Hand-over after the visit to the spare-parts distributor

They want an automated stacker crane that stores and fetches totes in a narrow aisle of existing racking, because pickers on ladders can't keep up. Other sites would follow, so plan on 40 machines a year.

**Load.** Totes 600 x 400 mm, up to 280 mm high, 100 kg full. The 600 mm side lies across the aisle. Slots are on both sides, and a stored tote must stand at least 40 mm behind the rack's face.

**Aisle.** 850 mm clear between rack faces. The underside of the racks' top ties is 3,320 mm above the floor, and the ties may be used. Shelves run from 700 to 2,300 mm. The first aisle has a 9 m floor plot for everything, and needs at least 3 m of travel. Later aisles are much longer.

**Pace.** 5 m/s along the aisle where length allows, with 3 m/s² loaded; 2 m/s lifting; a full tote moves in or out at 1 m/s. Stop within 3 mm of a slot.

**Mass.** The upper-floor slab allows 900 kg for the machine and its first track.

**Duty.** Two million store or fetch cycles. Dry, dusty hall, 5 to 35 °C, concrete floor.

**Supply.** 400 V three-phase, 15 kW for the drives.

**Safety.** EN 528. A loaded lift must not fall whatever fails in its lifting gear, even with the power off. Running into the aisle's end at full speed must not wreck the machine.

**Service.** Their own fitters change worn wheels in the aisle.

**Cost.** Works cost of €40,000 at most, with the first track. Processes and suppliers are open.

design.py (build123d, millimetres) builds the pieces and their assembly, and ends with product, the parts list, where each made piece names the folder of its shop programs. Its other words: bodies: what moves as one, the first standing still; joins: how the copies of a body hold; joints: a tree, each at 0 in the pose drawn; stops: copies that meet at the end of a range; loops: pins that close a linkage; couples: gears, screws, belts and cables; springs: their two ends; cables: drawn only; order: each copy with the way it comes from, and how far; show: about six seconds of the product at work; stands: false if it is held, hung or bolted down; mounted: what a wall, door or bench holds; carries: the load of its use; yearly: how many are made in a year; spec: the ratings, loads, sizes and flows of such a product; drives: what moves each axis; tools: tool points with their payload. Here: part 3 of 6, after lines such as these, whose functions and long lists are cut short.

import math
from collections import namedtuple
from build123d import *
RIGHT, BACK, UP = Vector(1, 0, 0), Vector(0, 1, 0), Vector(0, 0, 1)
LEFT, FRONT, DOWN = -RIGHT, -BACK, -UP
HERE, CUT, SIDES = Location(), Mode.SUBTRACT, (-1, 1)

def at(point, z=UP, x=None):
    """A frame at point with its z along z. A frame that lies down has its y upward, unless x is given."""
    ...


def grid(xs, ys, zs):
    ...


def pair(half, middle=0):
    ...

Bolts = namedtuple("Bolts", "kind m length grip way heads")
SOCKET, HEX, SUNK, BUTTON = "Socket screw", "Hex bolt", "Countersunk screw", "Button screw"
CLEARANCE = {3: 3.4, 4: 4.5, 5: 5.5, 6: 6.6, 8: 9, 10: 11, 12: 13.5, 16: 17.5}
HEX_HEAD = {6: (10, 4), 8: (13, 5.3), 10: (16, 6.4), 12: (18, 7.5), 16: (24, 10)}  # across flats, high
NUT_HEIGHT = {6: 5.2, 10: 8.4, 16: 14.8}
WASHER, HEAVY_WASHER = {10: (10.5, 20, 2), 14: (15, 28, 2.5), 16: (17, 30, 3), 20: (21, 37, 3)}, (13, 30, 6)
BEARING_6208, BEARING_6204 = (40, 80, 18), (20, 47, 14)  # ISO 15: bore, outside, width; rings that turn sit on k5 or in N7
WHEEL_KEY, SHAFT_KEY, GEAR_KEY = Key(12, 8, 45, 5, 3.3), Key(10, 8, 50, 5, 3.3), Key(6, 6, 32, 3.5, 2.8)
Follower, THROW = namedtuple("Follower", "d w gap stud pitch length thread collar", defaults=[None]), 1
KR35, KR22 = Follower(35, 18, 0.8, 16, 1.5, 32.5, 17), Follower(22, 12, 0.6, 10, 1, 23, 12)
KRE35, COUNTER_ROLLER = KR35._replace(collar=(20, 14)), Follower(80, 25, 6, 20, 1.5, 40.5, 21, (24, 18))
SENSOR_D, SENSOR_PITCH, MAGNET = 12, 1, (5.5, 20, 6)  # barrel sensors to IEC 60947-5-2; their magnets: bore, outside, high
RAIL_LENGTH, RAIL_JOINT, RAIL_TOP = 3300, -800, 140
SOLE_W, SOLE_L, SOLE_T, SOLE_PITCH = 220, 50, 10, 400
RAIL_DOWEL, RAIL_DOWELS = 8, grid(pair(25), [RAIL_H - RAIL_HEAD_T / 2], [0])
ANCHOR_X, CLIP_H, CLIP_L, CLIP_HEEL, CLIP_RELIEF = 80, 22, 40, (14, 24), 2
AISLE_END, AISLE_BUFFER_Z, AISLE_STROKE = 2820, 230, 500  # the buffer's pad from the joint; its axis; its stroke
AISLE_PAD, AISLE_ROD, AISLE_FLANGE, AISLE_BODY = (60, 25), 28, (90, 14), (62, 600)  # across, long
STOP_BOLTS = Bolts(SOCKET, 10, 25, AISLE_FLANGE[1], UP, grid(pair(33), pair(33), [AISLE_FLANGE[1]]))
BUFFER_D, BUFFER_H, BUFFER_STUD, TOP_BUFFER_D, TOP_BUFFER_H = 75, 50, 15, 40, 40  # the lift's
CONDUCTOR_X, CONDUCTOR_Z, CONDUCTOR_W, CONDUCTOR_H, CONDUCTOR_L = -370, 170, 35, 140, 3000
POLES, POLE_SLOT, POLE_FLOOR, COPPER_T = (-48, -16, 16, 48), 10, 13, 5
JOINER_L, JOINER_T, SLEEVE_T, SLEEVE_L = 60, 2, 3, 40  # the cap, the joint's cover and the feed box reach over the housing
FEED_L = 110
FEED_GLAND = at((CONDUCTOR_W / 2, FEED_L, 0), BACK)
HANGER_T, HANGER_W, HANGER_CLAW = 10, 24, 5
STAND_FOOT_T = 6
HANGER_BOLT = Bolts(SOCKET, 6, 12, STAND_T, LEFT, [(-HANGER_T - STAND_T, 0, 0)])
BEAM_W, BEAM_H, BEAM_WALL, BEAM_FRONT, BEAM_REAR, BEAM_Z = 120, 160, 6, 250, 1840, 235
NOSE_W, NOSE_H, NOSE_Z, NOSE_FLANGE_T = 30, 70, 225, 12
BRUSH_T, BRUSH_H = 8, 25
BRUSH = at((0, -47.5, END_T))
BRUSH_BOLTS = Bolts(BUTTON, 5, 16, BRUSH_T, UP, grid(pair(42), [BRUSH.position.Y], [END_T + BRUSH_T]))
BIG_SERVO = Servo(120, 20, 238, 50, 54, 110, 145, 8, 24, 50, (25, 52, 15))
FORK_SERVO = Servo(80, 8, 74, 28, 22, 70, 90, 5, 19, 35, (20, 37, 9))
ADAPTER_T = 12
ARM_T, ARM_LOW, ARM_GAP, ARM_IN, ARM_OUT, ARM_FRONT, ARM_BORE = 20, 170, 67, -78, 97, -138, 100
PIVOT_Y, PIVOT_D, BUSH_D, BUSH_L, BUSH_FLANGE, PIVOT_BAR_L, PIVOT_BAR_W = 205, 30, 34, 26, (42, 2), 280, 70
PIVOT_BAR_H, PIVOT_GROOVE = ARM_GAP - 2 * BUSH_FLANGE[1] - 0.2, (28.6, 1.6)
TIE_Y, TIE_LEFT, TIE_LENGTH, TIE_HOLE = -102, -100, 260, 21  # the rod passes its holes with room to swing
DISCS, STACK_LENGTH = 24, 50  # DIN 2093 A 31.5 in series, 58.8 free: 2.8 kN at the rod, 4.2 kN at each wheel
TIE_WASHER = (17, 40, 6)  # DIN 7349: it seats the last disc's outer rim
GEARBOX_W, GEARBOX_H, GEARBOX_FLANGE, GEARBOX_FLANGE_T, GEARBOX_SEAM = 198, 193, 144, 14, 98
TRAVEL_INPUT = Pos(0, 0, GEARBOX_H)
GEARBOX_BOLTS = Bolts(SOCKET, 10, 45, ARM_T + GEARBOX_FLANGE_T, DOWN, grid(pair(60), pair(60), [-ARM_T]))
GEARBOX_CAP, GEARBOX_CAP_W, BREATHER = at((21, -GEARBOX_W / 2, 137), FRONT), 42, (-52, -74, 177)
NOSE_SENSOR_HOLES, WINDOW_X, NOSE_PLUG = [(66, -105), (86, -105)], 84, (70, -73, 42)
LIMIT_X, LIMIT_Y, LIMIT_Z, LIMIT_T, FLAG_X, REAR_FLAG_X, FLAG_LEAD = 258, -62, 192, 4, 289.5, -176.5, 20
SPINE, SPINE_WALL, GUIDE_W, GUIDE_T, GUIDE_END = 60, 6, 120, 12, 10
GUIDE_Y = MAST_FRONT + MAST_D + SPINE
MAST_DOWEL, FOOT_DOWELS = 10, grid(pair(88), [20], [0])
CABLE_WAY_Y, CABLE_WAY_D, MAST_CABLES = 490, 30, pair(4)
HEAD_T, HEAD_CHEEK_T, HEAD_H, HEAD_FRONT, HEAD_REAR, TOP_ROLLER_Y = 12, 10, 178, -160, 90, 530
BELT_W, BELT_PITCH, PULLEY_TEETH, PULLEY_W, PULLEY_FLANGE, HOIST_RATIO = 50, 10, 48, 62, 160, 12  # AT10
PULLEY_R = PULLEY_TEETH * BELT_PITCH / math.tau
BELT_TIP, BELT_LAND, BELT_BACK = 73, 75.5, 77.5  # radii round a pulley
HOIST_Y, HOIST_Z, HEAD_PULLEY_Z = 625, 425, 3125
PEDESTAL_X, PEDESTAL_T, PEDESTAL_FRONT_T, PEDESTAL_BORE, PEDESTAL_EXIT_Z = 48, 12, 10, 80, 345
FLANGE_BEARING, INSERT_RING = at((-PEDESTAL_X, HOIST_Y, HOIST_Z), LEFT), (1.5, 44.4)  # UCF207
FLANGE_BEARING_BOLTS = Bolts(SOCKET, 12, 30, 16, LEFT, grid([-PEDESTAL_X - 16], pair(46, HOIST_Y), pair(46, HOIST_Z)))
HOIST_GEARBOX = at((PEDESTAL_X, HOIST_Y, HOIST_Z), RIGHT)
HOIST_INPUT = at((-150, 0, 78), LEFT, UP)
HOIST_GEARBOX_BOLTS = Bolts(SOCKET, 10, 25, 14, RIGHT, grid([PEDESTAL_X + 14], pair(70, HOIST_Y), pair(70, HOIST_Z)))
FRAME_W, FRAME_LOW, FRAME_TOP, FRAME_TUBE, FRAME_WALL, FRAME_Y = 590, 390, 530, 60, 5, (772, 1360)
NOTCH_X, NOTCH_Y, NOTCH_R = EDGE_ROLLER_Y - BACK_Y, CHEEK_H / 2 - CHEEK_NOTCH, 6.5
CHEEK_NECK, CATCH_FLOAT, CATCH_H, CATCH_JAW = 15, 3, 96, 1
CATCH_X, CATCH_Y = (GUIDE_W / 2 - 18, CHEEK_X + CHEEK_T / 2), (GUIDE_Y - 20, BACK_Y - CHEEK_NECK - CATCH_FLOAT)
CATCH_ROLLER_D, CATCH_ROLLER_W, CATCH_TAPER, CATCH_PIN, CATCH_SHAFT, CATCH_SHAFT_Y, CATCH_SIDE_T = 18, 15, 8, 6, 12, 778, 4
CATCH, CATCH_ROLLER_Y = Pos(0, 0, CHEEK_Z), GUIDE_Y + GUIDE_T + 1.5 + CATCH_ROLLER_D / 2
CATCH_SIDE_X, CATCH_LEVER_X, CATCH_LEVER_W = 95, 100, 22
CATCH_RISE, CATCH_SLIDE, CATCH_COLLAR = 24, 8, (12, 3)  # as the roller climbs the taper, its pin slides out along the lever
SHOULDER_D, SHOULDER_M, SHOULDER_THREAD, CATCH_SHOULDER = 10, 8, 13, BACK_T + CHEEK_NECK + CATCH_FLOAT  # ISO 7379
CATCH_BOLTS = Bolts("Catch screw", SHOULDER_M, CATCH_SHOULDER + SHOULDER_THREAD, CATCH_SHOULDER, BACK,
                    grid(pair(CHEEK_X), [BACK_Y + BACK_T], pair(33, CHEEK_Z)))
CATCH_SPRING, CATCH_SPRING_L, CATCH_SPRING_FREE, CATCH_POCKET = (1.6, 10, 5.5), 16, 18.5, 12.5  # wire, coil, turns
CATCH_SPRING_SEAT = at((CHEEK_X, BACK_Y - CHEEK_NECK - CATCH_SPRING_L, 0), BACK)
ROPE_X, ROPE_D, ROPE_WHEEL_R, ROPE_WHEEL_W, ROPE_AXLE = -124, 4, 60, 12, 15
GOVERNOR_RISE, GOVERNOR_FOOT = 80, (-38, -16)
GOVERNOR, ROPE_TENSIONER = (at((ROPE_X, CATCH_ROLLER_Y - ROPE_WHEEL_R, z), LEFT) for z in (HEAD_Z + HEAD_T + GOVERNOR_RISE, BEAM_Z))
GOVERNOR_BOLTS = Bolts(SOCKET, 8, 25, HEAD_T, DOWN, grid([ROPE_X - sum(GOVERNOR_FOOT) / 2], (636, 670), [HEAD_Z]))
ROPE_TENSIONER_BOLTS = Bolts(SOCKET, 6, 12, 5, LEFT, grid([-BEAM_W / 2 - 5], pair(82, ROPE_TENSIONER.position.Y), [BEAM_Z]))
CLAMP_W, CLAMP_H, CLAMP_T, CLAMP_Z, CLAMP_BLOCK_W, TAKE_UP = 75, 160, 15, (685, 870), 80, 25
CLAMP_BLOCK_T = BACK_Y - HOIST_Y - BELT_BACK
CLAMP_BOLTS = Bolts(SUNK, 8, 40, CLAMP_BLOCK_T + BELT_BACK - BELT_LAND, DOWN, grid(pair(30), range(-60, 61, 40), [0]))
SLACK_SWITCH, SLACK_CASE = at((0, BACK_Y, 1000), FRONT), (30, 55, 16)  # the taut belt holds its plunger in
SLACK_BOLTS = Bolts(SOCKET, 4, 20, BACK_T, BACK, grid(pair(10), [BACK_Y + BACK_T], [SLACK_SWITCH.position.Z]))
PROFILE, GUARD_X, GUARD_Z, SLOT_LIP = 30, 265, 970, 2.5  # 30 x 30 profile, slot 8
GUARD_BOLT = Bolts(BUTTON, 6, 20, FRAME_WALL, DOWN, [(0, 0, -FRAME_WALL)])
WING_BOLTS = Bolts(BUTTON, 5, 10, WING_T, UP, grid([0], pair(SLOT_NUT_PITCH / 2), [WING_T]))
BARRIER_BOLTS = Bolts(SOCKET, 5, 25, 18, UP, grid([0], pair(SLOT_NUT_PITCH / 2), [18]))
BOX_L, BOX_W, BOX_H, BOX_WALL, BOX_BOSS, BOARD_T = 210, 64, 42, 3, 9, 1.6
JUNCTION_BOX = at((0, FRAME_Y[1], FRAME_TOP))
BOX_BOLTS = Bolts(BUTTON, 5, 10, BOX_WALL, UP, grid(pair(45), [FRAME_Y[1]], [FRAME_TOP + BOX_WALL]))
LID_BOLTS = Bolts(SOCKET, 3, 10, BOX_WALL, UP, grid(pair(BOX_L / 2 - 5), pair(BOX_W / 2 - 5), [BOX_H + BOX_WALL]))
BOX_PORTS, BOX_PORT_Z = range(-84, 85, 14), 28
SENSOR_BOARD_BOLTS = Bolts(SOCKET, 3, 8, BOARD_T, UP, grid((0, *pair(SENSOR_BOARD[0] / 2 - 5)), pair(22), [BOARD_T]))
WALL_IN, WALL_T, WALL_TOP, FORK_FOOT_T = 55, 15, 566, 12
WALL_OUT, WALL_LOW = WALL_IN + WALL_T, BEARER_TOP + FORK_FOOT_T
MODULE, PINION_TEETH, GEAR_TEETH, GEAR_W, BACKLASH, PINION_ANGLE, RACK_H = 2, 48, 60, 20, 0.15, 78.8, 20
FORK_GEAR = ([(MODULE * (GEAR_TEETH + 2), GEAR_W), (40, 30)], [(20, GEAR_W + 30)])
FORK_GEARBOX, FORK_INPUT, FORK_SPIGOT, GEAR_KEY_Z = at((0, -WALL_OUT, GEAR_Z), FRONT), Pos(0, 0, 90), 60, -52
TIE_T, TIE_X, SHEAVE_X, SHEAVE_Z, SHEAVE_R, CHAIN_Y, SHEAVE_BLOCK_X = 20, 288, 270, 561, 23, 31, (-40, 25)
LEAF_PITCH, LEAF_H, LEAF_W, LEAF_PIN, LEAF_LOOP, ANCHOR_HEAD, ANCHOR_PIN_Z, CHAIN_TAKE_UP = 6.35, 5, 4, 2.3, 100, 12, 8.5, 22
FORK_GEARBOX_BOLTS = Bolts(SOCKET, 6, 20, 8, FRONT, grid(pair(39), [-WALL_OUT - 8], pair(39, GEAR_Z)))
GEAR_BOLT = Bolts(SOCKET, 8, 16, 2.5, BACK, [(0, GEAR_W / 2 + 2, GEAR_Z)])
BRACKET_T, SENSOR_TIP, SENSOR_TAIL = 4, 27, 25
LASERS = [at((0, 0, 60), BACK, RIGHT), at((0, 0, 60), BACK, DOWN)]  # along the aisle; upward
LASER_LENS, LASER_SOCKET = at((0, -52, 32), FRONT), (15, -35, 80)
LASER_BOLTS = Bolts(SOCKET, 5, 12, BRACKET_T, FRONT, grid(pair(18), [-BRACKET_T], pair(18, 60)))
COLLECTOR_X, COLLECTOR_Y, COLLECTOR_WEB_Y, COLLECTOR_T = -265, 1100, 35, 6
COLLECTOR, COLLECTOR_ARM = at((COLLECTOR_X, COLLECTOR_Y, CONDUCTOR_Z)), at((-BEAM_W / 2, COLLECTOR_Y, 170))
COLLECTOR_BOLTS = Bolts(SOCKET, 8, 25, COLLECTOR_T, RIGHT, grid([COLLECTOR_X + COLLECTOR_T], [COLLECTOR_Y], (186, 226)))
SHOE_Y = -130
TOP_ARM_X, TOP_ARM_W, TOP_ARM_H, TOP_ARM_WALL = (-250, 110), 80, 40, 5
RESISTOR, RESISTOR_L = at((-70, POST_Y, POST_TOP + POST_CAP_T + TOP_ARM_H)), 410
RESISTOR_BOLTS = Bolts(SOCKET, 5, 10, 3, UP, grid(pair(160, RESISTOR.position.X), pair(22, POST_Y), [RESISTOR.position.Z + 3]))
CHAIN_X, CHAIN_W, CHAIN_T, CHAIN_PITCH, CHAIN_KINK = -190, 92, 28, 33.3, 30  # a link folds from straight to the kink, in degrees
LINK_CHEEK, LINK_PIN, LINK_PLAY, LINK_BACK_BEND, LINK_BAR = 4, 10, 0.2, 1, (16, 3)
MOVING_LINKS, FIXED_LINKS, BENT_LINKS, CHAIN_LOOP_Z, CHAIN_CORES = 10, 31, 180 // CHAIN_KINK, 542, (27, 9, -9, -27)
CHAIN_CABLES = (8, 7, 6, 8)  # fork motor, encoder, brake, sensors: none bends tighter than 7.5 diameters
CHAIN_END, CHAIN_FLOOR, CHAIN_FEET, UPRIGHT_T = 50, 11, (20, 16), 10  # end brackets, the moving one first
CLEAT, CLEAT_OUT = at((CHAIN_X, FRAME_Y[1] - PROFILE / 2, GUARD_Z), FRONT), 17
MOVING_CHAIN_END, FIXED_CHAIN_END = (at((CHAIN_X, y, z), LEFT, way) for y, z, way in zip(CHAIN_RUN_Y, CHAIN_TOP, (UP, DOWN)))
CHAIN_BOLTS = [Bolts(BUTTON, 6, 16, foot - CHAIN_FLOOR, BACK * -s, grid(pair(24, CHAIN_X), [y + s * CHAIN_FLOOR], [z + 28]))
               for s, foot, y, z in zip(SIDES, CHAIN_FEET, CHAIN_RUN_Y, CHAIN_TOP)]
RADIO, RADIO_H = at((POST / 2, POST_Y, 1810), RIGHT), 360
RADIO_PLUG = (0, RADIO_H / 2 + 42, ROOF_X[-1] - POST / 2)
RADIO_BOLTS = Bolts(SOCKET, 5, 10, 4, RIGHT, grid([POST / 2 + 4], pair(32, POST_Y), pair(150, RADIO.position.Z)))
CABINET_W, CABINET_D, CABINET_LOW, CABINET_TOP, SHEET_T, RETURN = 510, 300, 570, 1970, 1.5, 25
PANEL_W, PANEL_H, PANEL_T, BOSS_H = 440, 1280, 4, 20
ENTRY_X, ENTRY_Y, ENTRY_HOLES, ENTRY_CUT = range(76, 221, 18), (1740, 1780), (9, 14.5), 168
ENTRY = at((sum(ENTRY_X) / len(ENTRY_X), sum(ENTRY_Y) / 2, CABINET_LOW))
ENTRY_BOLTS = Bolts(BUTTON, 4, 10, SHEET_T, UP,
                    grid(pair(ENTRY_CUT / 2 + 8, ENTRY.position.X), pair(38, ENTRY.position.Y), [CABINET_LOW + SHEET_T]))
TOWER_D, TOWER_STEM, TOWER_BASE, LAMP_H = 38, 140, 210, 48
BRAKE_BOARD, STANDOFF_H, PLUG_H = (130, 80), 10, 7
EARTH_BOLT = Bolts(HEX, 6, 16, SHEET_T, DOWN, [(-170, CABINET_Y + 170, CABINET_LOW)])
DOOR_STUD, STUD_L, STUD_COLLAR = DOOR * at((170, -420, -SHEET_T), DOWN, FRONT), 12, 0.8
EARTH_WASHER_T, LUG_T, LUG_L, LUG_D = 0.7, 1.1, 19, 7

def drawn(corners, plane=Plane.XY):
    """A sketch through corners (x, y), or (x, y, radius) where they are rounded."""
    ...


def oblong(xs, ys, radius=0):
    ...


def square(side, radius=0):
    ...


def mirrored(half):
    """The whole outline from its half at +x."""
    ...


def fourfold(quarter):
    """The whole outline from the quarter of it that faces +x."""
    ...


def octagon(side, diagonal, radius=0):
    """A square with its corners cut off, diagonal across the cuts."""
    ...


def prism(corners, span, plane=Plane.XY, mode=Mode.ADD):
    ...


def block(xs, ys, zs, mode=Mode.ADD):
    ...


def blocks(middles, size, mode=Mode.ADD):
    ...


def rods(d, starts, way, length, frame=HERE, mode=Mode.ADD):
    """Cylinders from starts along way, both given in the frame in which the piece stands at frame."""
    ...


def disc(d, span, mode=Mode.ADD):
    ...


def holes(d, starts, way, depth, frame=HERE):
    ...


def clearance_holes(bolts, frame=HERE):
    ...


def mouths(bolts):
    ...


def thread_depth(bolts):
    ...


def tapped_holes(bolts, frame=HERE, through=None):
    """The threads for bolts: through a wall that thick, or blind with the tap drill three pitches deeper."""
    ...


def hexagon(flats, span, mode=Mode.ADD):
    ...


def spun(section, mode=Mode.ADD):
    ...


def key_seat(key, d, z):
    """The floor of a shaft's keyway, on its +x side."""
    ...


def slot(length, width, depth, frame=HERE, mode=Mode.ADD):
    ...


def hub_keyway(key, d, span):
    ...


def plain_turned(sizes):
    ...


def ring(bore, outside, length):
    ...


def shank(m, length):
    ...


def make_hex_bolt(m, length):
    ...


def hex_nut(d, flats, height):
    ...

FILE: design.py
def make_nut(m):
    return hex_nut(m, HEX_HEAD[m][0], NUT_HEIGHT[m])


def make_thin_nut(m):
    return hex_nut(m, HEX_HEAD[m][0], m / 2)


def make_nylon_nut(m):
    with BuildPart() as nut:
        hexagon(HEX_HEAD[m][0], (0, NUT_HEIGHT[m]))
        disc(1.5 * m, (0, m + 1))
        disc(m, (0, m + 1), CUT)
    return nut.part


def make_roller_nut():
    return make_thin_nut(KR22.stud)


def make_washer(m):
    return ring(*WASHER[m])


def make_heavy_washer():
    return ring(*HEAVY_WASHER)


def make_large_washer():
    return ring(8.4, 24, 2)


def make_sensor_nut():
    return hex_nut(12, 17, 4)


def make_gland_nut():
    return hex_nut(20, 24, 3)


def floor_anchor(grip):
    with BuildPart() as anchor:
        disc(12, (-grip, 0))  # its length in the concrete is left out
        disc(26, (0, 3))
        hexagon(18, (3, 13))
    return anchor.part


def make_rail_anchor():
    return floor_anchor(SOLE_T + CLIP_H)


def make_post_anchor():
    return floor_anchor(STAND_FOOT_T)


def make_plate_anchor():
    return floor_anchor(SOLE_T)


def make_rail_dowel():
    return plain_turned(([(RAIL_DOWEL, 40)], []))


def make_mast_dowel():
    return plain_turned(([(MAST_DOWEL, 30)], []))


def make_tie_rod():
    with BuildPart() as rod:
        disc(16, (-TIE_LENGTH, 0))
    return rod.part


def make_tie_rod_washer():
    return ring(*TIE_WASHER)


def make_disc_spring_stack():
    step, t = STACK_LENGTH / DISCS, 1.75
    rim, bore = [], []
    for z in (2 * step * k for k in range(DISCS // 2)):
        rim += [(15.75, z + t), (8.6, z + step), (15.75, z + 2 * step - t)]
        bore += [(15.3, z), (8.15, z + step - t), (8.15, z + step + t)]
    with BuildPart() as stack:
        spun([(15.75, 0), *rim, (15.75, STACK_LENGTH), (15.3, STACK_LENGTH), *bore[::-1]])
    return stack.part


def raceway(bore, outside, width, play=0):
    shoulder = (bore + 0.32 * (outside - bore)) / 2 + play
    return [(shoulder, 0.3 * width), (shoulder - 0.1 * width, width / 2), (shoulder, 0.7 * width)]


def inner_ring(bore, outside, width):
    race = raceway(bore, outside, width)
    with BuildPart() as piece:
        spun([(bore / 2, 0), (race[0][0], 0), *race, (race[0][0], width), (bore / 2, width)])
    return piece.part


def outer_ring(bore, outside, width):
    """With its balls and seals."""
    race, land = raceway(bore, outside, width, 0.02), (bore + 0.72 * (outside - bore)) / 2
    with BuildPart() as piece:
        spun([(race[0][0], 0.5), (land, 0.5), (land, 0), (outside / 2, 0), (outside / 2, width), (land, width),
              (land, width - 0.5), (race[0][0], width - 0.5), *race[::-1]])
    return piece.part


def make_wheel_bearing_inner():
    return inner_ring(*BEARING_6208)


def make_wheel_bearing_outer():
    return outer_ring(*BEARING_6208)


def make_roller_bearing_inner():
    return inner_ring(*BEARING_6204)


def make_roller_bearing_outer():
    return outer_ring(*BEARING_6204)


def circlip(bore, outside, t):
    with BuildPart() as clip:
        disc(outside, (0, t))
        disc(bore, (0, t), CUT)
        block(pair(bore / 10), (0, outside), (0, t), CUT)
    return clip.part


def make_wheel_circlip():
    return circlip(71, 83.5, 2.5)


def make_roller_circlip():
    return circlip(41.5, 49.5, 1.75)


def make_pivot_circlip():
    return circlip(PIVOT_GROOVE[0], 36, 1.5)


def make_pinion_circlip():
    return circlip(14.3, 19, 1)


def parallel_key(key):
    with BuildPart() as piece:
        slot(key.length, key.w, key.h)
    return piece.part


def make_wheel_key():
    return parallel_key(WHEEL_KEY)


def make_shaft_key():
    return parallel_key(SHAFT_KEY)


def make_gear_key():
    return parallel_key(GEAR_KEY)


def make_pivot_bush():
    flange, t = BUSH_FLANGE
    with BuildPart() as bush:
        disc(BUSH_D, (t - BUSH_L, 0))
        disc(flange, (0, t))
        disc(PIVOT_D + 0.02, (t - BUSH_L, t), CUT)
    return bush.part


def make_pinion_bush():
    return ring(15.02, 21, GEAR_W)


def follower_stud(f):
    race, rib, top = 0.66 * f.stud, 0.84 * f.stud, f.gap + f.w + min(f.gap, 0.8)
    with BuildPart() as stud:
        spun(shank(f.stud, f.length) + [(f.stud / 2, 0), (rib, 0), (rib, f.gap + 2), (race, f.gap + 2), (race, f.gap + f.w - 2),
                                        (rib, f.gap + f.w - 2), (rib, top), (0, top)])
        if f.collar:
            rods(f.collar[0], [(0, THROW, 0)], DOWN, f.collar[1])
        hexagon(f.stud / 2, (top - 5, top), CUT)
    return stud.part


def follower_ring(f):
    with BuildPart() as roller:
        disc(f.d, (f.gap, f.gap + f.w))
        disc(1.32 * f.stud + 0.04, (f.gap, f.gap + f.w), CUT)
        for z in (f.gap, f.gap + f.w):
            disc(1.68 * f.stud + 0.4, pair(2.05, z), CUT)
    return roller.part


def make_mast_roller_stud():
    return follower_stud(KR35)


def make_mast_roller_ring():
    return follower_ring(KR35)


def make_eccentric_roller_stud():
    return follower_stud(KRE35)


def make_eccentric_roller_ring():
    return follower_ring(KRE35)


def make_eccentric_roller_nut():
    return make_thin_nut(KRE35.stud)


def make_counter_roller_stud():
    return follower_stud(COUNTER_ROLLER)


def make_counter_roller_ring():
    return follower_ring(COUNTER_ROLLER)


def make_counter_roller_nut():
    return hex_nut(COUNTER_ROLLER.stud, 30, 10)


def make_fork_roller_stud():
    return follower_stud(KR22)


def make_fork_roller_ring():
    return follower_ring(KR22)


def shoulder_screw(length):
    r, top = SHOULDER_D / 2 - 0.02, length + 7
    with BuildPart() as screw:
        spun(shank(SHOULDER_M, SHOULDER_THREAD) + [(SHOULDER_M / 2, 0), (r, 0), (r, length), (8, length), (8, top), (0, top)])
        hexagon(5, (top - 4, top), CUT)
    return screw.part


def make_shoulder_screw():
    return shoulder_screw(10)


def make_catch_screw():
    return shoulder_screw(CATCH_SHOULDER)


def anchor_bolt(length):
    """With the chain's last inner link, and the pin that is riveted through both."""
    with BuildPart() as anchor:
        spun(shank(6, length) + [(3, 0), (4.5, 0), (4.5, ANCHOR_HEAD), (0, ANCHOR_HEAD)])
        block(pair(1.2), pair(5), (5, ANCHOR_HEAD), CUT)
        rods(LEAF_PIN, [(-5, 0, ANCHOR_PIN_Z)], RIGHT, 10)
        slot(LEAF_PITCH + LEAF_H, LEAF_H, 2, at((-1, 0, ANCHOR_PIN_Z + LEAF_PITCH / 2), RIGHT, UP))
    return anchor.part


def make_chain_anchor():
    return anchor_bolt(30)


def make_chain_tensioner():
    return anchor_bolt(50)


def make_leaf_chain():
    """Its loop round the sheave; the rest of the two runs, whose lengths change, is among the cables"""
    with BuildPart() as chain:
        for d, mode in ((2 * SHEAVE_R + LEAF_H, Mode.ADD), (2 * SHEAVE_R - LEAF_H + 0.04, CUT)):
            disc(d, pair(LEAF_W / 2), mode)
            block((-LEAF_LOOP, 0), pair(d / 2), pair(LEAF_W / 2), mode)
    return chain.part


def rubber_buffer(d, h, m, stud):
    with BuildPart() as buffer:
        spun(shank(m, stud) + [(m / 2, 0), (d / 2, 0), (d / 2, h, d / 12), (0, h)])
    return buffer.part


def make_buffer():
    return rubber_buffer(BUFFER_D, BUFFER_H, 12, BUFFER_STUD)


def make_top_buffer():
    return rubber_buffer(TOP_BUFFER_D, TOP_BUFFER_H, 8, HEAD_T)


def make_aisle_buffer_body():
    (side, t), (d, length) = AISLE_FLANGE, AISLE_BODY
    with BuildPart() as body:
        spun([(0, -length), (d / 2, -length, 3), (d / 2, 0), (0, 0)])
        prism(square(side, 8), (0, t))
        disc(AISLE_ROD + 0.1, (-AISLE_STROKE - 60, t), CUT)
        clearance_holes(STOP_BOLTS)
    return body.part


def make_aisle_buffer_rod():
    (d, t), out = AISLE_PAD, AISLE_FLANGE[1] + AISLE_STROKE
    with BuildPart() as rod:
        spun([(0, -55), (AISLE_ROD / 2, -55), (AISLE_ROD / 2, out), (d / 2, out), (d / 2, out + t, 5), (0, out + t)])
    return rod.part


def tube_plug(w, h, wall):
    with BuildPart() as plug:
        prism(oblong(pair(w / 2), pair(h / 2), 2 * wall), (0, 3))
        prism(oblong(pair(w / 2 - wall), pair(h / 2 - wall), wall), (-14, 0))
        prism(oblong(pair(w / 2 - wall - 2), pair(h / 2 - wall - 2), 2), (-14, 0), mode=CUT)
    return plug.part


def make_frame_plug():
    return tube_plug(FRAME_TUBE, FRAME_TOP - FRAME_LOW, FRAME_WALL)


def make_arm_plug():
    return tube_plug(TOP_ARM_W, TOP_ARM_H, TOP_ARM_WALL)


def make_hole_plug():
    r, grip, barb = FORK_SPIGOT / 2 - 0.05, WALL_T + 0.2, 0.55
    with BuildPart() as plug:
        disc(FORK_SPIGOT + 6, (0, 2))
        spun([(r - 1.5, 0), (r, 0), (r, -grip), (r + barb, -grip), (r - 0.5, -grip - 4), (r - 1.5, -grip - 4)])
    return plug.part


def make_corner_cube():
    with BuildPart() as cube:
        prism(square(PROFILE, 2), pair(PROFILE / 2))
        for way in (RIGHT, BACK, UP):
            holes(CLEARANCE[GUARD_BOLT.m], [way * (PROFILE / 2)], -way, PROFILE)
            holes(12, [way * (PROFILE / 2)], -way, PROFILE - GUARD_BOLT.grip)
    return cube.part


def make_slot_nut():
    with BuildPart() as nut:
        block(pair(7.5), pair(20), (-5.3, -SLOT_LIP))
        block(pair(3.9), pair(20), (-SLOT_LIP, -0.5))
        holes(WING_BOLTS.m, mouths(WING_BOLTS), DOWN, 6)
    return nut.part


def make_brush_holder():
    with BuildPart() as holder:
        prism(oblong(pair(59), pair(BRUSH_H / 2), 1), (0, BRUSH_T))
        block(pair(57), pair(5, -BRUSH_H / 2), (1, BRUSH_T - 1), CUT)
        clearance_holes(BRUSH_BOLTS, BRUSH)
    return holder.part


def make_bristles():
    with BuildPart() as bristles:
        prism(mirrored([(67, RAIL_TOP + 0.2 - NOSE_Z - BRUSH.position.Y), (57, -BRUSH_H / 2), (57, 5 - BRUSH_H / 2)]),
              (1, BRUSH_T - 1))
    return bristles.part


# ---- Motors and reducers

def motor_bolts(s):
    return Bolts(SOCKET, s.bolt, 30 if s == BIG_SERVO else 16, s.flange, UP, grid(*[pair(s.circle / math.sqrt(8))] * 2, [s.flange]))


def motor_room(s):
    return (s.bearing[2] + 4, s.flange + s.body - s.bearing[2] - 4)


def motor_bearing_z(s):
    return (motor_room(s)[0] - s.bearing[2], motor_room(s)[1])


def motor_sockets(s):
    """Where the power cable leaves toward the flange, and the encoder's toward +x."""
    z = s.flange + s.body + 0.25 * s.brake
    return Vector(-0.14 * s.side, 0.64 * s.side, z - 0.4 * s.side), Vector(0.4 * s.side, 0.64 * s.side, z)


def servo_housing(s):
    half, diagonal = s.side / 2, s.circle - 1.9 * s.bolt
    flat = diagonal / math.sqrt(2) - half
    ribs = [(half, 0.45 * flat), (half - 2.5, 0.52 * flat), (half - 2.5, 0.68 * flat), (half, 0.75 * flat), (half, flat, 2)]
    with BuildPart() as housing:
        disc(s.spigot - 0.04, (-3, 0))
        prism(square(s.side, s.bolt), (0, s.flange))
        prism(fourfold([(x, -y, *r) for x, y, *r in reversed(ribs)] + ribs), (s.flange, s.flange + s.body))
        disc(0.86 * s.side, motor_room(s), CUT)
        for z in motor_bearing_z(s):
            disc(s.bearing[1], (z, z + s.bearing[2]), CUT)
        disc(s.bearing[0] + 1, (-3, s.flange + s.body), CUT)
        clearance_holes(motor_bolts(s))
    return housing.part


def servo_stator(s):
    (low, high), turn, bore, rim = motor_room(s), 0.12 * s.side, 0.27 * s.side, 0.43 * s.side
    with BuildPart() as stator:
        spun([(bore, low + 2), (rim - 5, low + 2), (rim - 5, low + turn), (rim, low + turn), (rim, high - turn),
              (rim - 5, high - turn), (rim - 5, high - 2), (bore, high - 2)])
    return stator.part


def motor_shaft(s, mode=Mode.ADD, frame=HERE, spare=0):
    """The shaft's end with its key, or the seat for it in a reducer's input."""
    rods(s.shaft, [(0, 0, 0)], DOWN, s.reach + spare, frame.inverse(), mode)
    prism(oblong((0, s.shaft / 2 + 3), pair(s.shaft / 6)), (-s.reach, -8 + 8 * spare), Plane(frame), mode)


def servo_rotor(s):
    (low, high), end = motor_room(s), s.flange + s.body
    with BuildPart() as rotor:
        motor_shaft(s)
        disc(s.bearing[0] - 0.04, (0, end + s.brake + 10))
        disc(s.bearing[0] + 5, (low + 0.05, high - 0.05))
        disc(0.54 * s.side - 1.2, (low + 0.12 * s.side, high - 0.12 * s.side))  # magnets
        disc(0.7 * s.side, (end + 0.3, end + 6))  # brake disc
        disc(0.35 * s.side, (end + s.brake + 8, end + s.brake + 10))  # code disc
    return rotor.part


def servo_brake(s):
    end, (power, signal) = s.flange + s.body, motor_sockets(s)
    with BuildPart() as brake:
        prism(octagon(s.side + 2, s.circle - 1.2 * s.bolt, 3), (end, end + s.brake))
        prism(oblong(pair(0.26 * s.side), (s.side / 2, 0.75 * s.side), 3), (end, end + 0.6 * s.brake))
        rods(0.2 * s.side, [power], UP, 0.4 * s.side)  # keyed M23 plugs in their sockets
        rods(0.15 * s.side, [signal], LEFT, 0.2 * s.side)
        disc(0.72 * s.side, (end, end + 6.3), CUT)
        disc(s.bearing[0] + 4, (end, end + s.brake), CUT)
    return brake.part


def servo_encoder(s):
    end = s.flange + s.body + s.brake
    with BuildPart() as encoder:
        prism(octagon(0.92 * s.side, 0.98 * s.side, 0.12 * s.side), (end, end + s.encoder))
        chamfer(encoder.edges().group_by(Axis.Z)[-1], 3)
        disc(0.6 * s.side, (end, end + s.encoder - 6), CUT)
    return encoder.part


def make_servo_housing():
    return servo_housing(BIG_SERVO)


def make_servo_stator():
    return servo_stator(BIG_SERVO)


def make_servo_rotor():
    return servo_rotor(BIG_SERVO)


def make_servo_brake():
    return servo_brake(BIG_SERVO)


def make_servo_encoder():
    return servo_encoder(BIG_SERVO)


def make_servo_bearing():
    return ring(*BIG_SERVO.bearing)


def make_fork_servo_housing():
    return servo_housing(FORK_SERVO)


def make_fork_servo_stator():
    return servo_stator(FORK_SERVO)


def make_fork_servo_rotor():
    return servo_rotor(FORK_SERVO)


def make_fork_servo_brake():
    return servo_brake(FORK_SERVO)


def make_fork_servo_encoder():
    return servo_encoder(FORK_SERVO)


def make_fork_servo_bearing():
    return ring(*FORK_SERVO.bearing)


def motor_adapter(s, frame, length, hub):
    """A reducer's neck and flange under a motor that stands at frame."""
    inside = frame.inverse()
    rods(0.9 * s.side, [(0, 0, 0)], DOWN, length, inside)
    prism(octagon(s.side, s.circle + 2.2 * s.bolt, 2), (-ADAPTER_T, 0), Plane(frame))
    holes(s.spigot, [(0, 0, 0)], DOWN, 4, inside)
    holes(hub + 0.1, [(0, 0, 0)], DOWN, length + 30, inside)
    tapped_holes(motor_bolts(s), inside, ADAPTER_T)


def planets(d, radius, span):
    rods(d, [p.position + UP * span[0] for p in PolarLocations(radius, 3).locations], UP, span[1] - span[0])


def make_travel_reducer_housing():
    rows = [(35, 150), (52, 180), (GEARBOX_SEAM, 192), (153, 190), (161, 178)]  # height, width
    with BuildPart() as housing:
        loft([drawn(octagon(w, 1.07 * w, 20), Plane.XY.offset(z)) for z, w in rows], ruled=True)
        prism(octagon(GEARBOX_W + 2, 1.08 * GEARBOX_W, 20), pair(4, GEARBOX_SEAM))
        disc(132, (0, 35))
        prism(square(GEARBOX_FLANGE, 12), (0, GEARBOX_FLANGE_T))
        disc(ARM_BORE - 0.04, (-5, 0))
        prism(square(GEARBOX_CAP_W + 4, 4), (-14, 0), Plane(GEARBOX_CAP))
        holes(20, [GEARBOX_CAP.position], BACK, 8)
        rods(7, [BREATHER], DOWN, 22)
        rods(11, [BREATHER], DOWN, 7)
        motor_adapter(BIG_SERVO, TRAVEL_INPUT, 32, 44)
        disc(160, (56, 135), CUT)
        disc(56.1, (-5, 56), CUT)
        clearance_holes(GEARBOX_BOLTS)
    return housing.part


def make_travel_reducer_cap():
    with BuildPart() as cap:
        prism(square(GEARBOX_CAP_W, 3), (0, 2))
        disc(20, (-6, 0))
    return cap.part


def make_travel_reducer_output():
    with BuildPart() as output:
        disc(56, (-4, 57))
        disc(150, (56.1, 100))
        planets(60, 45.2, (100, 134.9))
        disc(35, (-4, 82), CUT)
        hub_keyway(SHAFT_KEY, 35, (-4, 82))
    return output.part


def make_travel_reducer_input():
    with BuildPart() as sun:
        disc(30, (100.2, 136))
        disc(44, (135.1, 186))
        motor_shaft(BIG_SERVO, CUT, TRAVEL_INPUT, 1)
    return sun.part


def make_hoist_reducer_housing():
    with BuildPart() as housing:
        prism(octagon(150, 170, 15), (0, 145))
        chamfer(housing.edges().group_by(Axis.Z)[-1], 5)
        disc(90, (145, 152))
        prism(square(168, 12), (0, HOIST_GEARBOX_BOLTS.grip))
        disc(PEDESTAL_BORE - 0.04, (-4, 0))
        motor_adapter(BIG_SERVO, HOIST_INPUT, 85, 44)
        holes(62.1, [(0, 0, -54.95)], DOWN, 20.1, HOIST_INPUT.inverse())  # the pinion's bearings
        disc(126, (30, 120), CUT)
        disc(56.1, (-4, 142), CUT)
        clearance_holes(HOIST_GEARBOX_BOLTS, HOIST_GEARBOX)
    return housing.part


def make_hoist_reducer_output():
    with BuildPart() as output:
        spun([(17.5, -3), (28, -3), (28, 30.1), (60, 30.1), (60, 59), (40, 65), (28, 65), (28, 141.9), (17.5, 141.9)])
        hub_keyway(SHAFT_KEY, 35, (-3, 142))
    return output.part


def make_hoist_reducer_input():
    with BuildPart() as pinion:
        spun([(0, -110), (12.6, -110), (18.6, -90), (18.6, -86), (22, -86), (22, -75),
              (31, -75), (31, -55), (22, -55), (22, -7), (0, -7)])
        motor_shaft(BIG_SERVO, CUT, HERE, 1)
    return pinion.part


def make_fork_reducer_housing():
    with BuildPart() as housing:
        prism(square(92, 6), (0, FORK_GEARBOX_BOLTS.grip))
        disc(FORK_SPIGOT - 0.04, (-5, 0))
        disc(78, (0, 60))
        motor_adapter(FORK_SERVO, FORK_INPUT, 30, 32)
        disc(64, (12, 45), CUT)
        disc(25.1, (-5, 12), CUT)
        clearance_holes(FORK_GEARBOX_BOLTS, FORK_GEARBOX)
    return housing.part


def make_fork_reducer_output():
    with BuildPart() as output:
        disc(20, (0.5 - WALL_OUT - GEAR_W / 2, 0))
        disc(25, (FORK_GEAR[1][0][1] - WALL_OUT - GEAR_W / 2, 13))
        disc(60, (12.1, 28))
        planets(23, 18.7, (28, 44.9))
        slot(GEAR_KEY.length, GEAR_KEY.w, GEAR_KEY.h, key_seat(GEAR_KEY, 20, GEAR_KEY_Z), CUT)
        tapped_holes(GEAR_BOLT, FORK_GEARBOX)
    return output.part


def make_fork_reducer_input():
    with BuildPart() as sun:
        disc(14, (28.2, 46))
        disc(32, (45.1, 85))
        motor_shaft(FORK_SERVO, CUT, FORK_INPUT, 1)
    return sun.part


def make_flange_bearing_housing():
    with BuildPart() as housing:
        prism(square(117, 12), (0, 16))
        spun([(0, 16), (45, 16), (41, 34), (0, 34)])
        disc(46.2, (0, 34), CUT)
        disc(58.1, (12.95, 25.05), CUT)
        clearance_holes(FLANGE_BEARING_BOLTS, FLANGE_BEARING)
    return housing.part


def make_flange_bearing_inner():
    with BuildPart() as inner:
        disc(46.1, INSERT_RING)
        disc(58, (13, 25))
        disc(35, INSERT_RING, CUT)
    return inner.part


def belt_point(s, radius):
    """The point s along the pitch line, from where the belt leaves the hoist pulley upward."""
    run, turn = HEAD_PULLEY_Z - HOIST_Z, math.pi * PULLEY_R
    half, s = divmod(s % (2 * (run + turn)), run + turn)
    angle = max(s - run, 0) / PULLEY_R
    x, y = radius * math.cos(angle), min(s, run) + radius * math.sin(angle)
    return (-x, run - y) if half else (x, y)


def make_lift_belt():
    run = HEAD_PULLEY_Z - HOIST_Z
    teeth = [belt_point(run + (k + 0.5) * BELT_PITCH + s, r) for k in range(-1, run // BELT_PITCH + PULLEY_TEETH + 1)
             for s, r in mirrored([(-3.6, BELT_LAND), (-2.5, BELT_TIP)])]
    with BuildPart() as belt:
        slot(run + 2 * BELT_BACK, 2 * BELT_BACK, BELT_W, at((0, run / 2, -BELT_W / 2), UP, BACK))
        prism(teeth, pair(BELT_W / 2), mode=CUT)
    return belt.part


def make_hoist_pulley():
    groove = drawn([(x, y) for y, x in mirrored([(2.5, BELT_TIP - 0.3), (3.95, BELT_LAND + 0.2)])])
    with BuildPart() as pulley:
        with BuildSketch():
            Circle(BELT_LAND - 0.02)
            with PolarLocations(0, PULLEY_TEETH, start_angle=180 / PULLEY_TEETH):
                add(groove, mode=CUT)
        extrude(amount=PULLEY_W / 2 - 1, both=True)
        for s in SIDES:
            disc(PULLEY_FLANGE, pair(1.5, s * (PULLEY_W / 2 - 2.5)))
            disc(128, pair(PULLEY_W / 2 - 5, s * PULLEY_W / 2), CUT)
        disc(64, pair(PULLEY_W / 2))
        disc(35, pair(PULLEY_W / 2), CUT)
        hub_keyway(SHAFT_KEY, 35, pair(PULLEY_W / 2))
    return pulley.part


def make_belt_clamp():
    face, deep = CLAMP_BOLTS.grip, BELT_LAND - BELT_TIP + 0.2
    teeth = [(k * BELT_PITCH + y, face + z) for k in range(-8, 9) for y, z in mirrored([(-2.5, deep), (-1.25, 0)])]
    with BuildPart() as clamp:
        block(pair(CLAMP_W / 2), pair(CLAMP_H / 2), (face, face + CLAMP_T))
        prism(teeth + mirrored([(CLAMP_H, 0)]), pair(CLAMP_W), Plane.YZ, CUT)
        tapped_holes(CLAMP_BOLTS, through=CLAMP_T)
    return clamp.part

def make_safety_catch():
    """The right one; the left one is the same, upside down. The waist of the pin's slot keeps the resting roller off the guide."""
    (inside, outside), back, reach = CATCH_X, CATCH_ROLLER_Y + CATCH_ROLLER_D / 2 + 0.5, CATCH_RISE + CATCH_ROLLER_D / 2
    lean = reach * math.tan(math.radians(CATCH_TAPER))
    low, (waist, rear) = back - lean, pair(CATCH_PIN / 2 + 0.5, CATCH_ROLLER_Y)
    with BuildPart() as catch:
        prism(oblong(CATCH_Y, pair(CATCH_H / 2), NOTCH_R + 0.5), CATCH_X, Plane.YZ)
        block((outside, CATCH_SIDE_X), (back, CATCH_Y[1]), pair(16))
        prism(oblong((back, CATCH_SHAFT_Y + 14), pair(16), 8), (CATCH_SIDE_X, CATCH_SIDE_X + CATCH_SIDE_T), Plane.YZ)
        holes(CATCH_SHAFT + 0.1, [(CATCH_SIDE_X, CATCH_SHAFT_Y, 0)], RIGHT, CATCH_SIDE_T)
        block((inside, GUIDE_W / 2 + 2), (GUIDE_Y - CATCH_JAW, GUIDE_Y + GUIDE_T + 2), pair(CATCH_H / 2), CUT)
        prism([(GUIDE_Y, -reach), (low, -reach, 3), (back, 0), (low, reach, 3), (GUIDE_Y, reach)],
              (inside, GUIDE_W / 2 + 2), Plane.YZ, CUT)
        prism([(waist, 0), (waist - lean, -reach, 3), (rear, -reach, 3), (rear, reach, 3), (waist - lean, reach, 3)],
              CATCH_X, Plane.YZ, CUT)
        tapped_holes(CATCH_BOLTS, CATCH)
        holes(CATCH_POCKET, [CATCH_SPRING_SEAT.position], BACK, CATCH_SPRING_L)
    return catch.part


def make_catch_spring():
    """Its closed end turns are drawn at the pitch of the others"""
    wire, coil, turns = CATCH_SPRING
    with BuildPart() as spring:
        with BuildLine():
            helix = Helix(CATCH_SPRING_L / turns, CATCH_SPRING_L, coil / 2)
        with BuildSketch(Plane(helix @ 0, z_dir=helix % 0)):
            Circle(wire / 2)
        sweep(is_frenet=True)
        block(pair(coil), pair(coil), (0, CATCH_SPRING_L), Mode.INTERSECT)
    return spring.part


def make_catch_roller():
    """A collar on its pin keeps it in the block."""
    start, end = CATCH_X[0] + 2, CATCH_LEVER_X + CATCH_SIDE_T - 0.2
    with BuildPart() as roller:
        rods(CATCH_ROLLER_D, [(start, CATCH_ROLLER_Y, 0)], RIGHT, CATCH_ROLLER_W)
        rods(CATCH_PIN, [(start, CATCH_ROLLER_Y, 0)], RIGHT, end - start)
        rods(CATCH_COLLAR[0], [(CATCH_X[1] + 0.2, CATCH_ROLLER_Y, 0)], RIGHT, CATCH_COLLAR[1])
    return roller.part


def catch_lever(s):
    x, arm, eye = s * CATCH_LEVER_X, CATCH_SHAFT_Y - CATCH_ROLLER_Y + CATCH_SLIDE, CATCH_PIN + 0.04
    slot(arm + CATCH_LEVER_W, CATCH_LEVER_W, CATCH_SIDE_T, at((x, CATCH_SHAFT_Y - arm / 2, 0), RIGHT * s))
    slot(CATCH_SLIDE + eye, eye, CATCH_SIDE_T, at((x, CATCH_ROLLER_Y - CATCH_SLIDE / 2, 0), RIGHT * s), CUT)


def catch_square(mode):
    block((CATCH_LEVER_X, CATCH_LEVER_X + 12), pair(4, CATCH_SHAFT_Y), pair(4), mode)


def make_catch_linkage():
    end = CATCH_LEVER_X + CATCH_SIDE_T
    with BuildPart() as linkage:
        rods(CATCH_SHAFT, [(-end, CATCH_SHAFT_Y, 0)], RIGHT, end + CATCH_LEVER_X)
        catch_square(Mode.ADD)
        catch_lever(-1)
        block((ROPE_X, -end), pair(6, CATCH_ROLLER_Y), pair(8))
        blocks([(ROPE_X, CATCH_ROLLER_Y, 0)], (12, 12, 60))  # the clamp for the rope's two ends
    return linkage.part


def make_catch_lever():
    """Its hub is pinned on the square end of the linkage's shaft."""
    with BuildPart() as lever:
        catch_lever(1)
        rods(20, [(CATCH_LEVER_X, CATCH_SHAFT_Y, 0)], RIGHT, 12)
        catch_square(CUT)
    return lever.part


def rope_wheel():
    r, w = ROPE_WHEEL_R, ROPE_WHEEL_W / 2
    half = [(ROPE_AXLE / 2 + 0.02, w), (16, w), (18, 1.5), (r - 10, 1.5), (r - 8, w), (r + 4, w), (r + 4, 3.8), (r - 4, 0.6)]
    with BuildPart() as wheel:
        spun(half + [(x, -z) for x, z in half[::-1]])
    return wheel.part


def rope_drum(way):
    """The guard round a rope wheel, with its axle; the rope leaves toward way."""
    r, w = ROPE_WHEEL_R + 8, ROPE_WHEEL_W / 2 + 0.1
    spun([(0, GOVERNOR_FOOT[1]), (r + 2, GOVERNOR_FOOT[1]), (r + 2, w + 4, 3), (0, w + 4)])
    spun([(ROPE_AXLE / 2, -w), (14, -w), (14, -13), (r, -13), (r, w + 2), (14, w + 2), (14, w), (ROPE_AXLE / 2, w)], CUT)
    holes(3 * ROPE_D, grid(pair(ROPE_WHEEL_R), [0], [0]), way, r)


def make_governor_housing():
    with BuildPart() as housing:
        rope_drum(FRONT)
        prism(mirrored([(48, -GOVERNOR_RISE), (48, -55, 10), (20, 20, 15)]), GOVERNOR_FOOT)
        block(pair(25), (28, 58), (-34, GOVERNOR_FOOT[1]))  # its overspeed switch
        tapped_holes(GOVERNOR_BOLTS, GOVERNOR)
    return housing.part


def make_governor_wheel():
    return rope_wheel()


def make_rope_tensioner():
    """Its wheel's axle is sprung downward inside the post."""
    wall = ROPE_X + BEAM_W / 2
    with BuildPart() as housing:
        rope_drum(BACK)
        prism(oblong(pair(18), pair(45), 4), (wall, GOVERNOR_FOOT[1]))
        prism(oblong(pair(92), pair(20), 6), (wall, wall + ROPE_TENSIONER_BOLTS.grip))
        clearance_holes(ROPE_TENSIONER_BOLTS, ROPE_TENSIONER)
    return housing.part


def make_rope_tensioner_wheel():
    return rope_wheel()


def make_slack_belt_switch():
    w, h, deep = SLACK_CASE
    with BuildPart() as switch:
        prism(oblong(pair(w / 2), (12 - h, 12), 2), (0, deep))
        disc(7, (deep, CLAMP_BLOCK_T - 5))
        rods(10, [(-2, 0, CLAMP_BLOCK_T - 5)], RIGHT, 4)
        tapped_holes(SLACK_BOLTS, SLACK_SWITCH)
    return switch.part


# ---- Supply, sensors and switchgear

def conductor_section(more=0):
    return oblong((-more, CONDUCTOR_W + more), pair(CONDUCTOR_H / 2 + more), 3 + more)


def make_conductor_housing():
    with BuildPart() as housing:
        prism(conductor_section(), pair(CONDUCTOR_L / 2), Plane.XZ)
        for z in POLES:
            block((POLE_FLOOR, CONDUCTOR_W), pair(CONDUCTOR_L / 2), pair(POLE_SLOT / 2, z), CUT)
            for y in pair(CONDUCTOR_L / 2):  # room for the joiners
                block((POLE_FLOOR - JOINER_T, POLE_FLOOR + COPPER_T), pair(JOINER_L / 2, y), pair(POLE_SLOT / 2 + JOINER_T, z), CUT)
    return housing.part


def make_conductor_bar():
    with BuildPart() as bar:
        block((POLE_FLOOR, POLE_FLOOR + COPPER_T), pair(CONDUCTOR_L / 2), pair(POLE_SLOT / 2))
    return bar.part


def make_conductor_joiner():
    """A sprung copper channel that grips the ends of two bars."""
    with BuildPart() as joiner:
        block((POLE_FLOOR - JOINER_T, POLE_FLOOR + COPPER_T), pair(JOINER_L / 2), pair(POLE_SLOT / 2 + JOINER_T))
        block((POLE_FLOOR, POLE_FLOOR + COPPER_T), pair(JOINER_L / 2), pair(POLE_SLOT / 2), CUT)
    return joiner.part


def conductor_claws(t, length):
    """They reach round the housing and leave its slots free."""
    prism(conductor_section(t), pair(length / 2), Plane.XZ)
    prism(conductor_section(), pair(length / 2), Plane.XZ, CUT)
    block((CONDUCTOR_W, CONDUCTOR_W + t), pair(length / 2), pair(CONDUCTOR_H / 2 - 6), CUT)


def make_joint_cover():
    with BuildPart() as cover:
        conductor_claws(SLEEVE_T, 2 * SLEEVE_L)
    return cover.part


def make_conductor_hanger():
    with BuildPart() as hanger:
        conductor_claws(HANGER_CLAW, HANGER_W)
        block((-HANGER_T, 0), pair(HANGER_W / 2), pair(CONDUCTOR_H / 4))
        tapped_holes(HANGER_BOLT, through=HANGER_T)
    return hanger.part


def conductor_cap(length, way):
    """A box, length long beyond the housing's end toward +y (way 1) or -y (-1), that shuts the bars in."""
    for more, span, mode in ((SLEEVE_T, (-SLEEVE_L, length), Mode.ADD), (0, (-SLEEVE_L, 0), CUT), (-2, (0, length - SLEEVE_T), CUT)):
        prism(conductor_section(more), sorted(-way * y for y in span), Plane.XZ, mode)


def make_conductor_end_cap():
    with BuildPart() as cap:
        conductor_cap(20, -1)
    return cap.part


def make_feed_box():
    with BuildPart() as box:
        conductor_cap(FEED_L, 1)
        holes(16, [FEED_GLAND.position], FRONT, SLEEVE_T)
    return box.part


def make_mains_gland():
    with BuildPart() as gland:
        spun([(0, 0), (15, 0), (15, 20), (11, 25), (0, 25)])
        hexagon(32, (0, 7))
        disc(16, (0, 25), CUT)
    return gland.part


def make_collector():
    face = CONDUCTOR_X + CONDUCTOR_W + 4 - COLLECTOR_X
    with BuildPart() as collector:
        block((-20, 0), pair(25), (-60, 70))
        for z in POLES:  # sprung arms
            prism([(-20, 10), (-20, -25), (face + 16, SHOE_Y), (face + 16, SHOE_Y - 35), (face, SHOE_Y - 35),
                   (face, SHOE_Y + 35), (face + 10, SHOE_Y + 35)], pair(9, z))
        tapped_holes(COLLECTOR_BOLTS, COLLECTOR, 20)
    return collector.part


def make_collector_shoe():
    with BuildPart() as shoe:
        block((POLE_FLOOR + COPPER_T, CONDUCTOR_W + 4), pair(30), pair(3))
    return shoe.part


def make_laser():
    with BuildPart() as laser:
        prism(oblong((-27, 48), (0, 68), 6), pair(52), Plane.XZ)
        rods(44, [LASER_LENS.position], FRONT, 5)
        holes(36, [LASER_LENS.position], FRONT, 5)
        rods(14, [LASER_SOCKET], DOWN, 12)
        tapped_holes(LASER_BOLTS, LASERS[0])
    return laser.part


def make_laser_lens():
    with BuildPart() as lens:
        spun([(0, 0), (18, 0), (18, 2), (9, 4), (0, 4)])
    return lens.part


def nose_sensor_bolts(side):
    """Seen from the sensor; the right one's screws also hold the limit bracket."""
    grip = ARM_T + LIMIT_T * (side > 0)
    return Bolts(SOCKET, 6, 30, grip, DOWN, [(side * x, y, -grip) for x, y in NOSE_SENSOR_HOLES])


def nose_sensor(side, reach):
    xs = sorted((side * 56, side * reach))
    with BuildPart() as sensor:
        prism(oblong(xs, (0, 54), 4), (85, 130), Plane.XZ)
        prism(oblong(pair(20, side * WINDOW_X), pair(14, 26), 2), (128, 130), Plane.XZ, CUT)
        rods(13, [(side * NOSE_PLUG[0], *NOSE_PLUG[1:])], FRONT, 12)
        tapped_holes(nose_sensor_bolts(side))
    return sensor.part


def make_barcode_reader():
    return nose_sensor(-1, 130)


def make_obstacle_sensor():
    return nose_sensor(1, 108)


def make_sensor_window():
    with BuildPart() as window:
        prism(oblong(pair(20), pair(14, 26), 2), (128, 130), Plane.XZ)
    return window.part


def barrel_sensor():
    with BuildPart() as sensor:
        disc(SENSOR_D, (-SENSOR_TIP, SENSOR_TAIL))
        hexagon(17, (0, 4))
    return sensor.part


def make_proximity_switch():
    return barrel_sensor()


def make_arm_proximity_switch():
    """The front final limit: its range covers the swing of the arm that carries it."""
    return barrel_sensor()


def make_photo_eye():
    return barrel_sensor()


def make_slot_sensor():
    return barrel_sensor()


def make_zone_switch():
    return barrel_sensor()


def make_zone_magnet():
    return ring(*MAGNET)


def make_reflector():
    with BuildPart() as reflector:
        disc(12, (-10, 0))
        disc(28, (0, 6))
    return reflector.part


def make_height_barrier():
    with BuildPart() as sensor:
        prism(oblong(pair(15), pair(26), 3), (0, BARRIER_BOLTS.grip))
        rods(11, [(-16, 0, 10)], RIGHT, 32)
        clearance_holes(BARRIER_BOLTS)
    return sensor.part


def make_junction_box():
    with BuildPart() as box:
        prism(oblong(pair(BOX_L / 2), pair(BOX_W / 2), 4), (0, BOX_H))
        block(pair(BOX_L / 2 - 10), pair(BOX_W / 2 - BOX_WALL), (BOX_WALL, BOX_H), CUT)
        block(pair(BOX_L / 2 - BOX_WALL), pair(BOX_W / 2 - 10), (BOX_WALL, BOX_H), CUT)
        rods(7, mouths(SENSOR_BOARD_BOLTS), UP, BOX_BOSS)
        rods(12, grid(BOX_PORTS, [-BOX_W / 2], [BOX_PORT_Z]), FRONT, 14)  # glands
        holes(4.5, grid(BOX_PORTS, [0], [BOX_PORT_Z]), FRONT, BOX_W)
        rods(18, [(-BOX_L / 2, 0, BOX_PORT_Z)], LEFT, 16)
        holes(9, [(0, 0, BOX_PORT_Z)], LEFT, BOX_L)
        clearance_holes(BOX_BOLTS, JUNCTION_BOX)
        tapped_holes(LID_BOLTS)
        tapped_holes(SENSOR_BOARD_BOLTS, Pos(0, 0, -BOX_BOSS), thread_depth(SENSOR_BOARD_BOLTS))
    return box.part


def make_junction_box_lid():
    with BuildPart() as lid:
        prism(oblong(pair(BOX_L / 2), pair(BOX_W / 2), 4), (0, BOX_WALL))
        clearance_holes(LID_BOLTS, Pos(0, 0, BOX_H))
    return lid.part


def link_cheeks(x, reach, inner):
    """Two side plates from x + reach to their round end at x: the inner ones with pins, the outer ones with eyes."""
    face = CHAIN_W / 2 - (LINK_CHEEK + LINK_PLAY) * inner
    for s in SIDES:
        span = sorted((s * face, s * (face - LINK_CHEEK)))
        block(sorted((x, x + reach)), pair(CHAIN_T / 2), span)
        rods(CHAIN_T, [(x, 0, span[0])], UP, LINK_CHEEK)
        if abs(reach) < CHAIN_PITCH:  # room for the next link's round end
            holes(CHAIN_T + 4 * LINK_PLAY, [(x + math.copysign(CHAIN_PITCH, reach), 0, span[0])], UP, LINK_CHEEK)
        if inner:
            rods(LINK_PIN, [(x, 0, s * face)], UP * s, LINK_CHEEK)
        else:
            holes(LINK_PIN + LINK_PLAY, [(x, 0, span[0])], UP, LINK_CHEEK)


def make_chain_link():
    with BuildPart() as link:
        link_cheeks(0, CHAIN_PITCH - 8, inner=False)
        link_cheeks(CHAIN_PITCH, 8 - CHAIN_PITCH, inner=True)
        blocks(grid([CHAIN_PITCH / 2], [0], pair(CHAIN_W / 2 - LINK_CHEEK)), (4, CHAIN_T, LINK_CHEEK))
        blocks(grid([CHAIN_PITCH / 2], pair((CHAIN_T - LINK_BAR[1]) / 2), [0]),
               (*LINK_BAR, CHAIN_W - 4 * LINK_CHEEK - 2 * LINK_PLAY))
        blocks(grid([CHAIN_PITCH / 2], [0], [(a + b) / 2 for a, b in zip(CHAIN_CORES, CHAIN_CORES[1:])]),
               (12, CHAIN_T, 2))  # separators
    return link.part


def chain_bracket(s, foot, bolts, frame):
    """It reaches from the last joint along s, and ends in a clamp that grips the cables."""
    with BuildPart() as bracket:
        link_cheeks(0, s * CHAIN_END, inner=s < 0)
        block(sorted((s * 18, s * CHAIN_END)), (-foot, -CHAIN_FLOOR), pair(CHAIN_W / 2))
        block(sorted((s * (CHAIN_END - 10), s * CHAIN_END)), pair(CHAIN_T / 2), pair(CHAIN_W / 2))
        for core, d in zip(CHAIN_CORES, CHAIN_CABLES):
            holes(d, [(0, 0, -core)], RIGHT * s, CHAIN_END)
        clearance_holes(bolts, frame)
    return bracket.part


def make_moving_chain_bracket():
    return chain_bracket(1, CHAIN_FEET[0], CHAIN_BOLTS[0], MOVING_CHAIN_END)


def make_fixed_chain_bracket():
    return chain_bracket(-1, CHAIN_FEET[1], CHAIN_BOLTS[1], FIXED_CHAIN_END)


def make_braking_resistor():
    low, high, half, terminals = 55, 145, RESISTOR_L / 2, 85
    with BuildPart() as resistor:
        prism([(-half, low), (half, low), (half - 18, high, 8), (-half, high)], pair(48), Plane.XZ)
        block((2 - half, terminals - 2), pair(46), (low + 2, high - 2), CUT)
        prism([(terminals, low + 2), (half - 3, low + 2), (half - 20, high - 2, 6), (terminals, high - 2)], pair(46), Plane.XZ, CUT)
        holes(12, [(terminals, 30, 98)], LEFT, 2)  # from the shut terminal box to the elements
        blocks(grid((-145, -55, 35), [0], [98]), (78, 100, 52), CUT)
        blocks(grid(range(-180, 61, 30), [0], (low, high)), (14, 70, 10), CUT)
        rods(20, grid([2 - half], [0], (84, 112)), RIGHT, half + terminals - 4)  # wire-wound elements
        block(pair(178), pair(32), (0, RESISTOR_BOLTS.grip))
        blocks(grid(pair(150), [0], [low / 2]), (4, 64, low))
        clearance_holes(RESISTOR_BOLTS, RESISTOR)
    return resistor.part


def make_radio_link():
    with BuildPart() as radio:
        prism(oblong(pair(23), pair(RADIO_H / 2), 5), (0, 96))
        chamfer(radio.edges().group_by(Axis.Z)[-1], 3)
        block(pair(40), pair(162), (0, RADIO_BOLTS.grip))
        rods(15, [RADIO_PLUG], FRONT, RADIO_PLUG[1] - RADIO_H / 2)  # keyed M12 plug in its socket
        clearance_holes(RADIO_BOLTS, RADIO)
    return radio.part


def make_tower_stem():
    with BuildPart() as stem:
        spun([(4, -10), (10, -10), (10, 0), (24, 0), (24, 4), (9, 14), (9, TOWER_STEM - 8), (TOWER_D / 2, TOWER_STEM),
              (TOWER_D / 2, TOWER_BASE), (4, TOWER_BASE)])
    return stem.part


def tower_lamp():
    r = TOWER_D / 2
    with BuildPart() as lamp:
        spun([(r - 3, 0), (r - 1, 0), (r - 1, 2), (r, 3), (r, LAMP_H - 2), (r - 1, LAMP_H),
              (0, LAMP_H), (0, LAMP_H - 2), (r - 3, LAMP_H - 2)])
    return lamp.part


def make_green_lamp():
    return tower_lamp()


def make_amber_lamp():
    return tower_lamp()


def make_red_lamp():
    return tower_lamp()


def make_cable_gland():
    with BuildPart() as gland:
        spun([(0, -9), (10, -9), (10, 0), (11, 0), (11, 20), (7.5, 25), (0, 25)])
        hexagon(24, (0, 6))
        disc(11, (-9, 25), CUT)
    return gland.part


def make_cable_entry():
    with BuildPart() as entry:
        prism(oblong(pair(ENTRY_CUT / 2 + 16), pair(46), 8), (-14, 0))
        for y, d in zip(ENTRY_Y, ENTRY_HOLES):
            holes(d, grid(ENTRY_X, [y], [CABINET_LOW]), DOWN, 14, ENTRY)
        tapped_holes(ENTRY_BOLTS, ENTRY)
    return entry.part


def make_earth_stud():
    return make_hex_bolt(EARTH_BOLT.m, EARTH_BOLT.length)


def make_welded_earth_stud():
    with BuildPart() as stud:
        disc(7.5, (0, STUD_COLLAR))
        disc(EARTH_BOLT.m, (0, STUD_L))
    return stud.part


def make_earth_lock_washer():
    return ring(6.4, 11, EARTH_WASHER_T)


def make_earth_lug():
    with BuildPart() as lug:
        disc(11, (0, LUG_T))
        block((0, LUG_L), pair(2.5), (0, LUG_T))
        rods(LUG_D, [(LUG_L, 0, LUG_D / 2 + 0.2)], LEFT, 10)
        disc(6.5, (0, LUG_T), CUT)
    return lug.part


def make_weld_boss():
    return ring(8, 20, BOSS_H)


def make_cable_bush():
    with BuildPart() as bush:
        disc(CABLE_WAY_D, (-PEDESTAL_T, 0))
        disc(CABLE_WAY_D + 6, (0, 3))
        holes(4, grid([0], MAST_CABLES, [3]), DOWN, PEDESTAL_T + 3)
    return bush.part


def make_cable_cleat():
    with BuildPart() as cleat:
        block(pair(38), pair(10), (0, CLEAT_OUT + 10))
        block(pair(38), pair(4), (-SLOT_LIP, 0))
        block(pair(38), pair(7.5), (-5.3, -SLOT_LIP))
        for core, d in zip(CHAIN_CORES, CHAIN_CABLES):
            holes(d, [(core, -10, CLEAT_OUT)], BACK, 20)
    return cleat.part


def make_standoff():
    with BuildPart() as standoff:
        hexagon(5.5, (-STANDOFF_H, 0))
        disc(3, (-STANDOFF_H - 6, -STANDOFF_H))
        disc(3, (-7, 0), CUT)
    return standoff.part
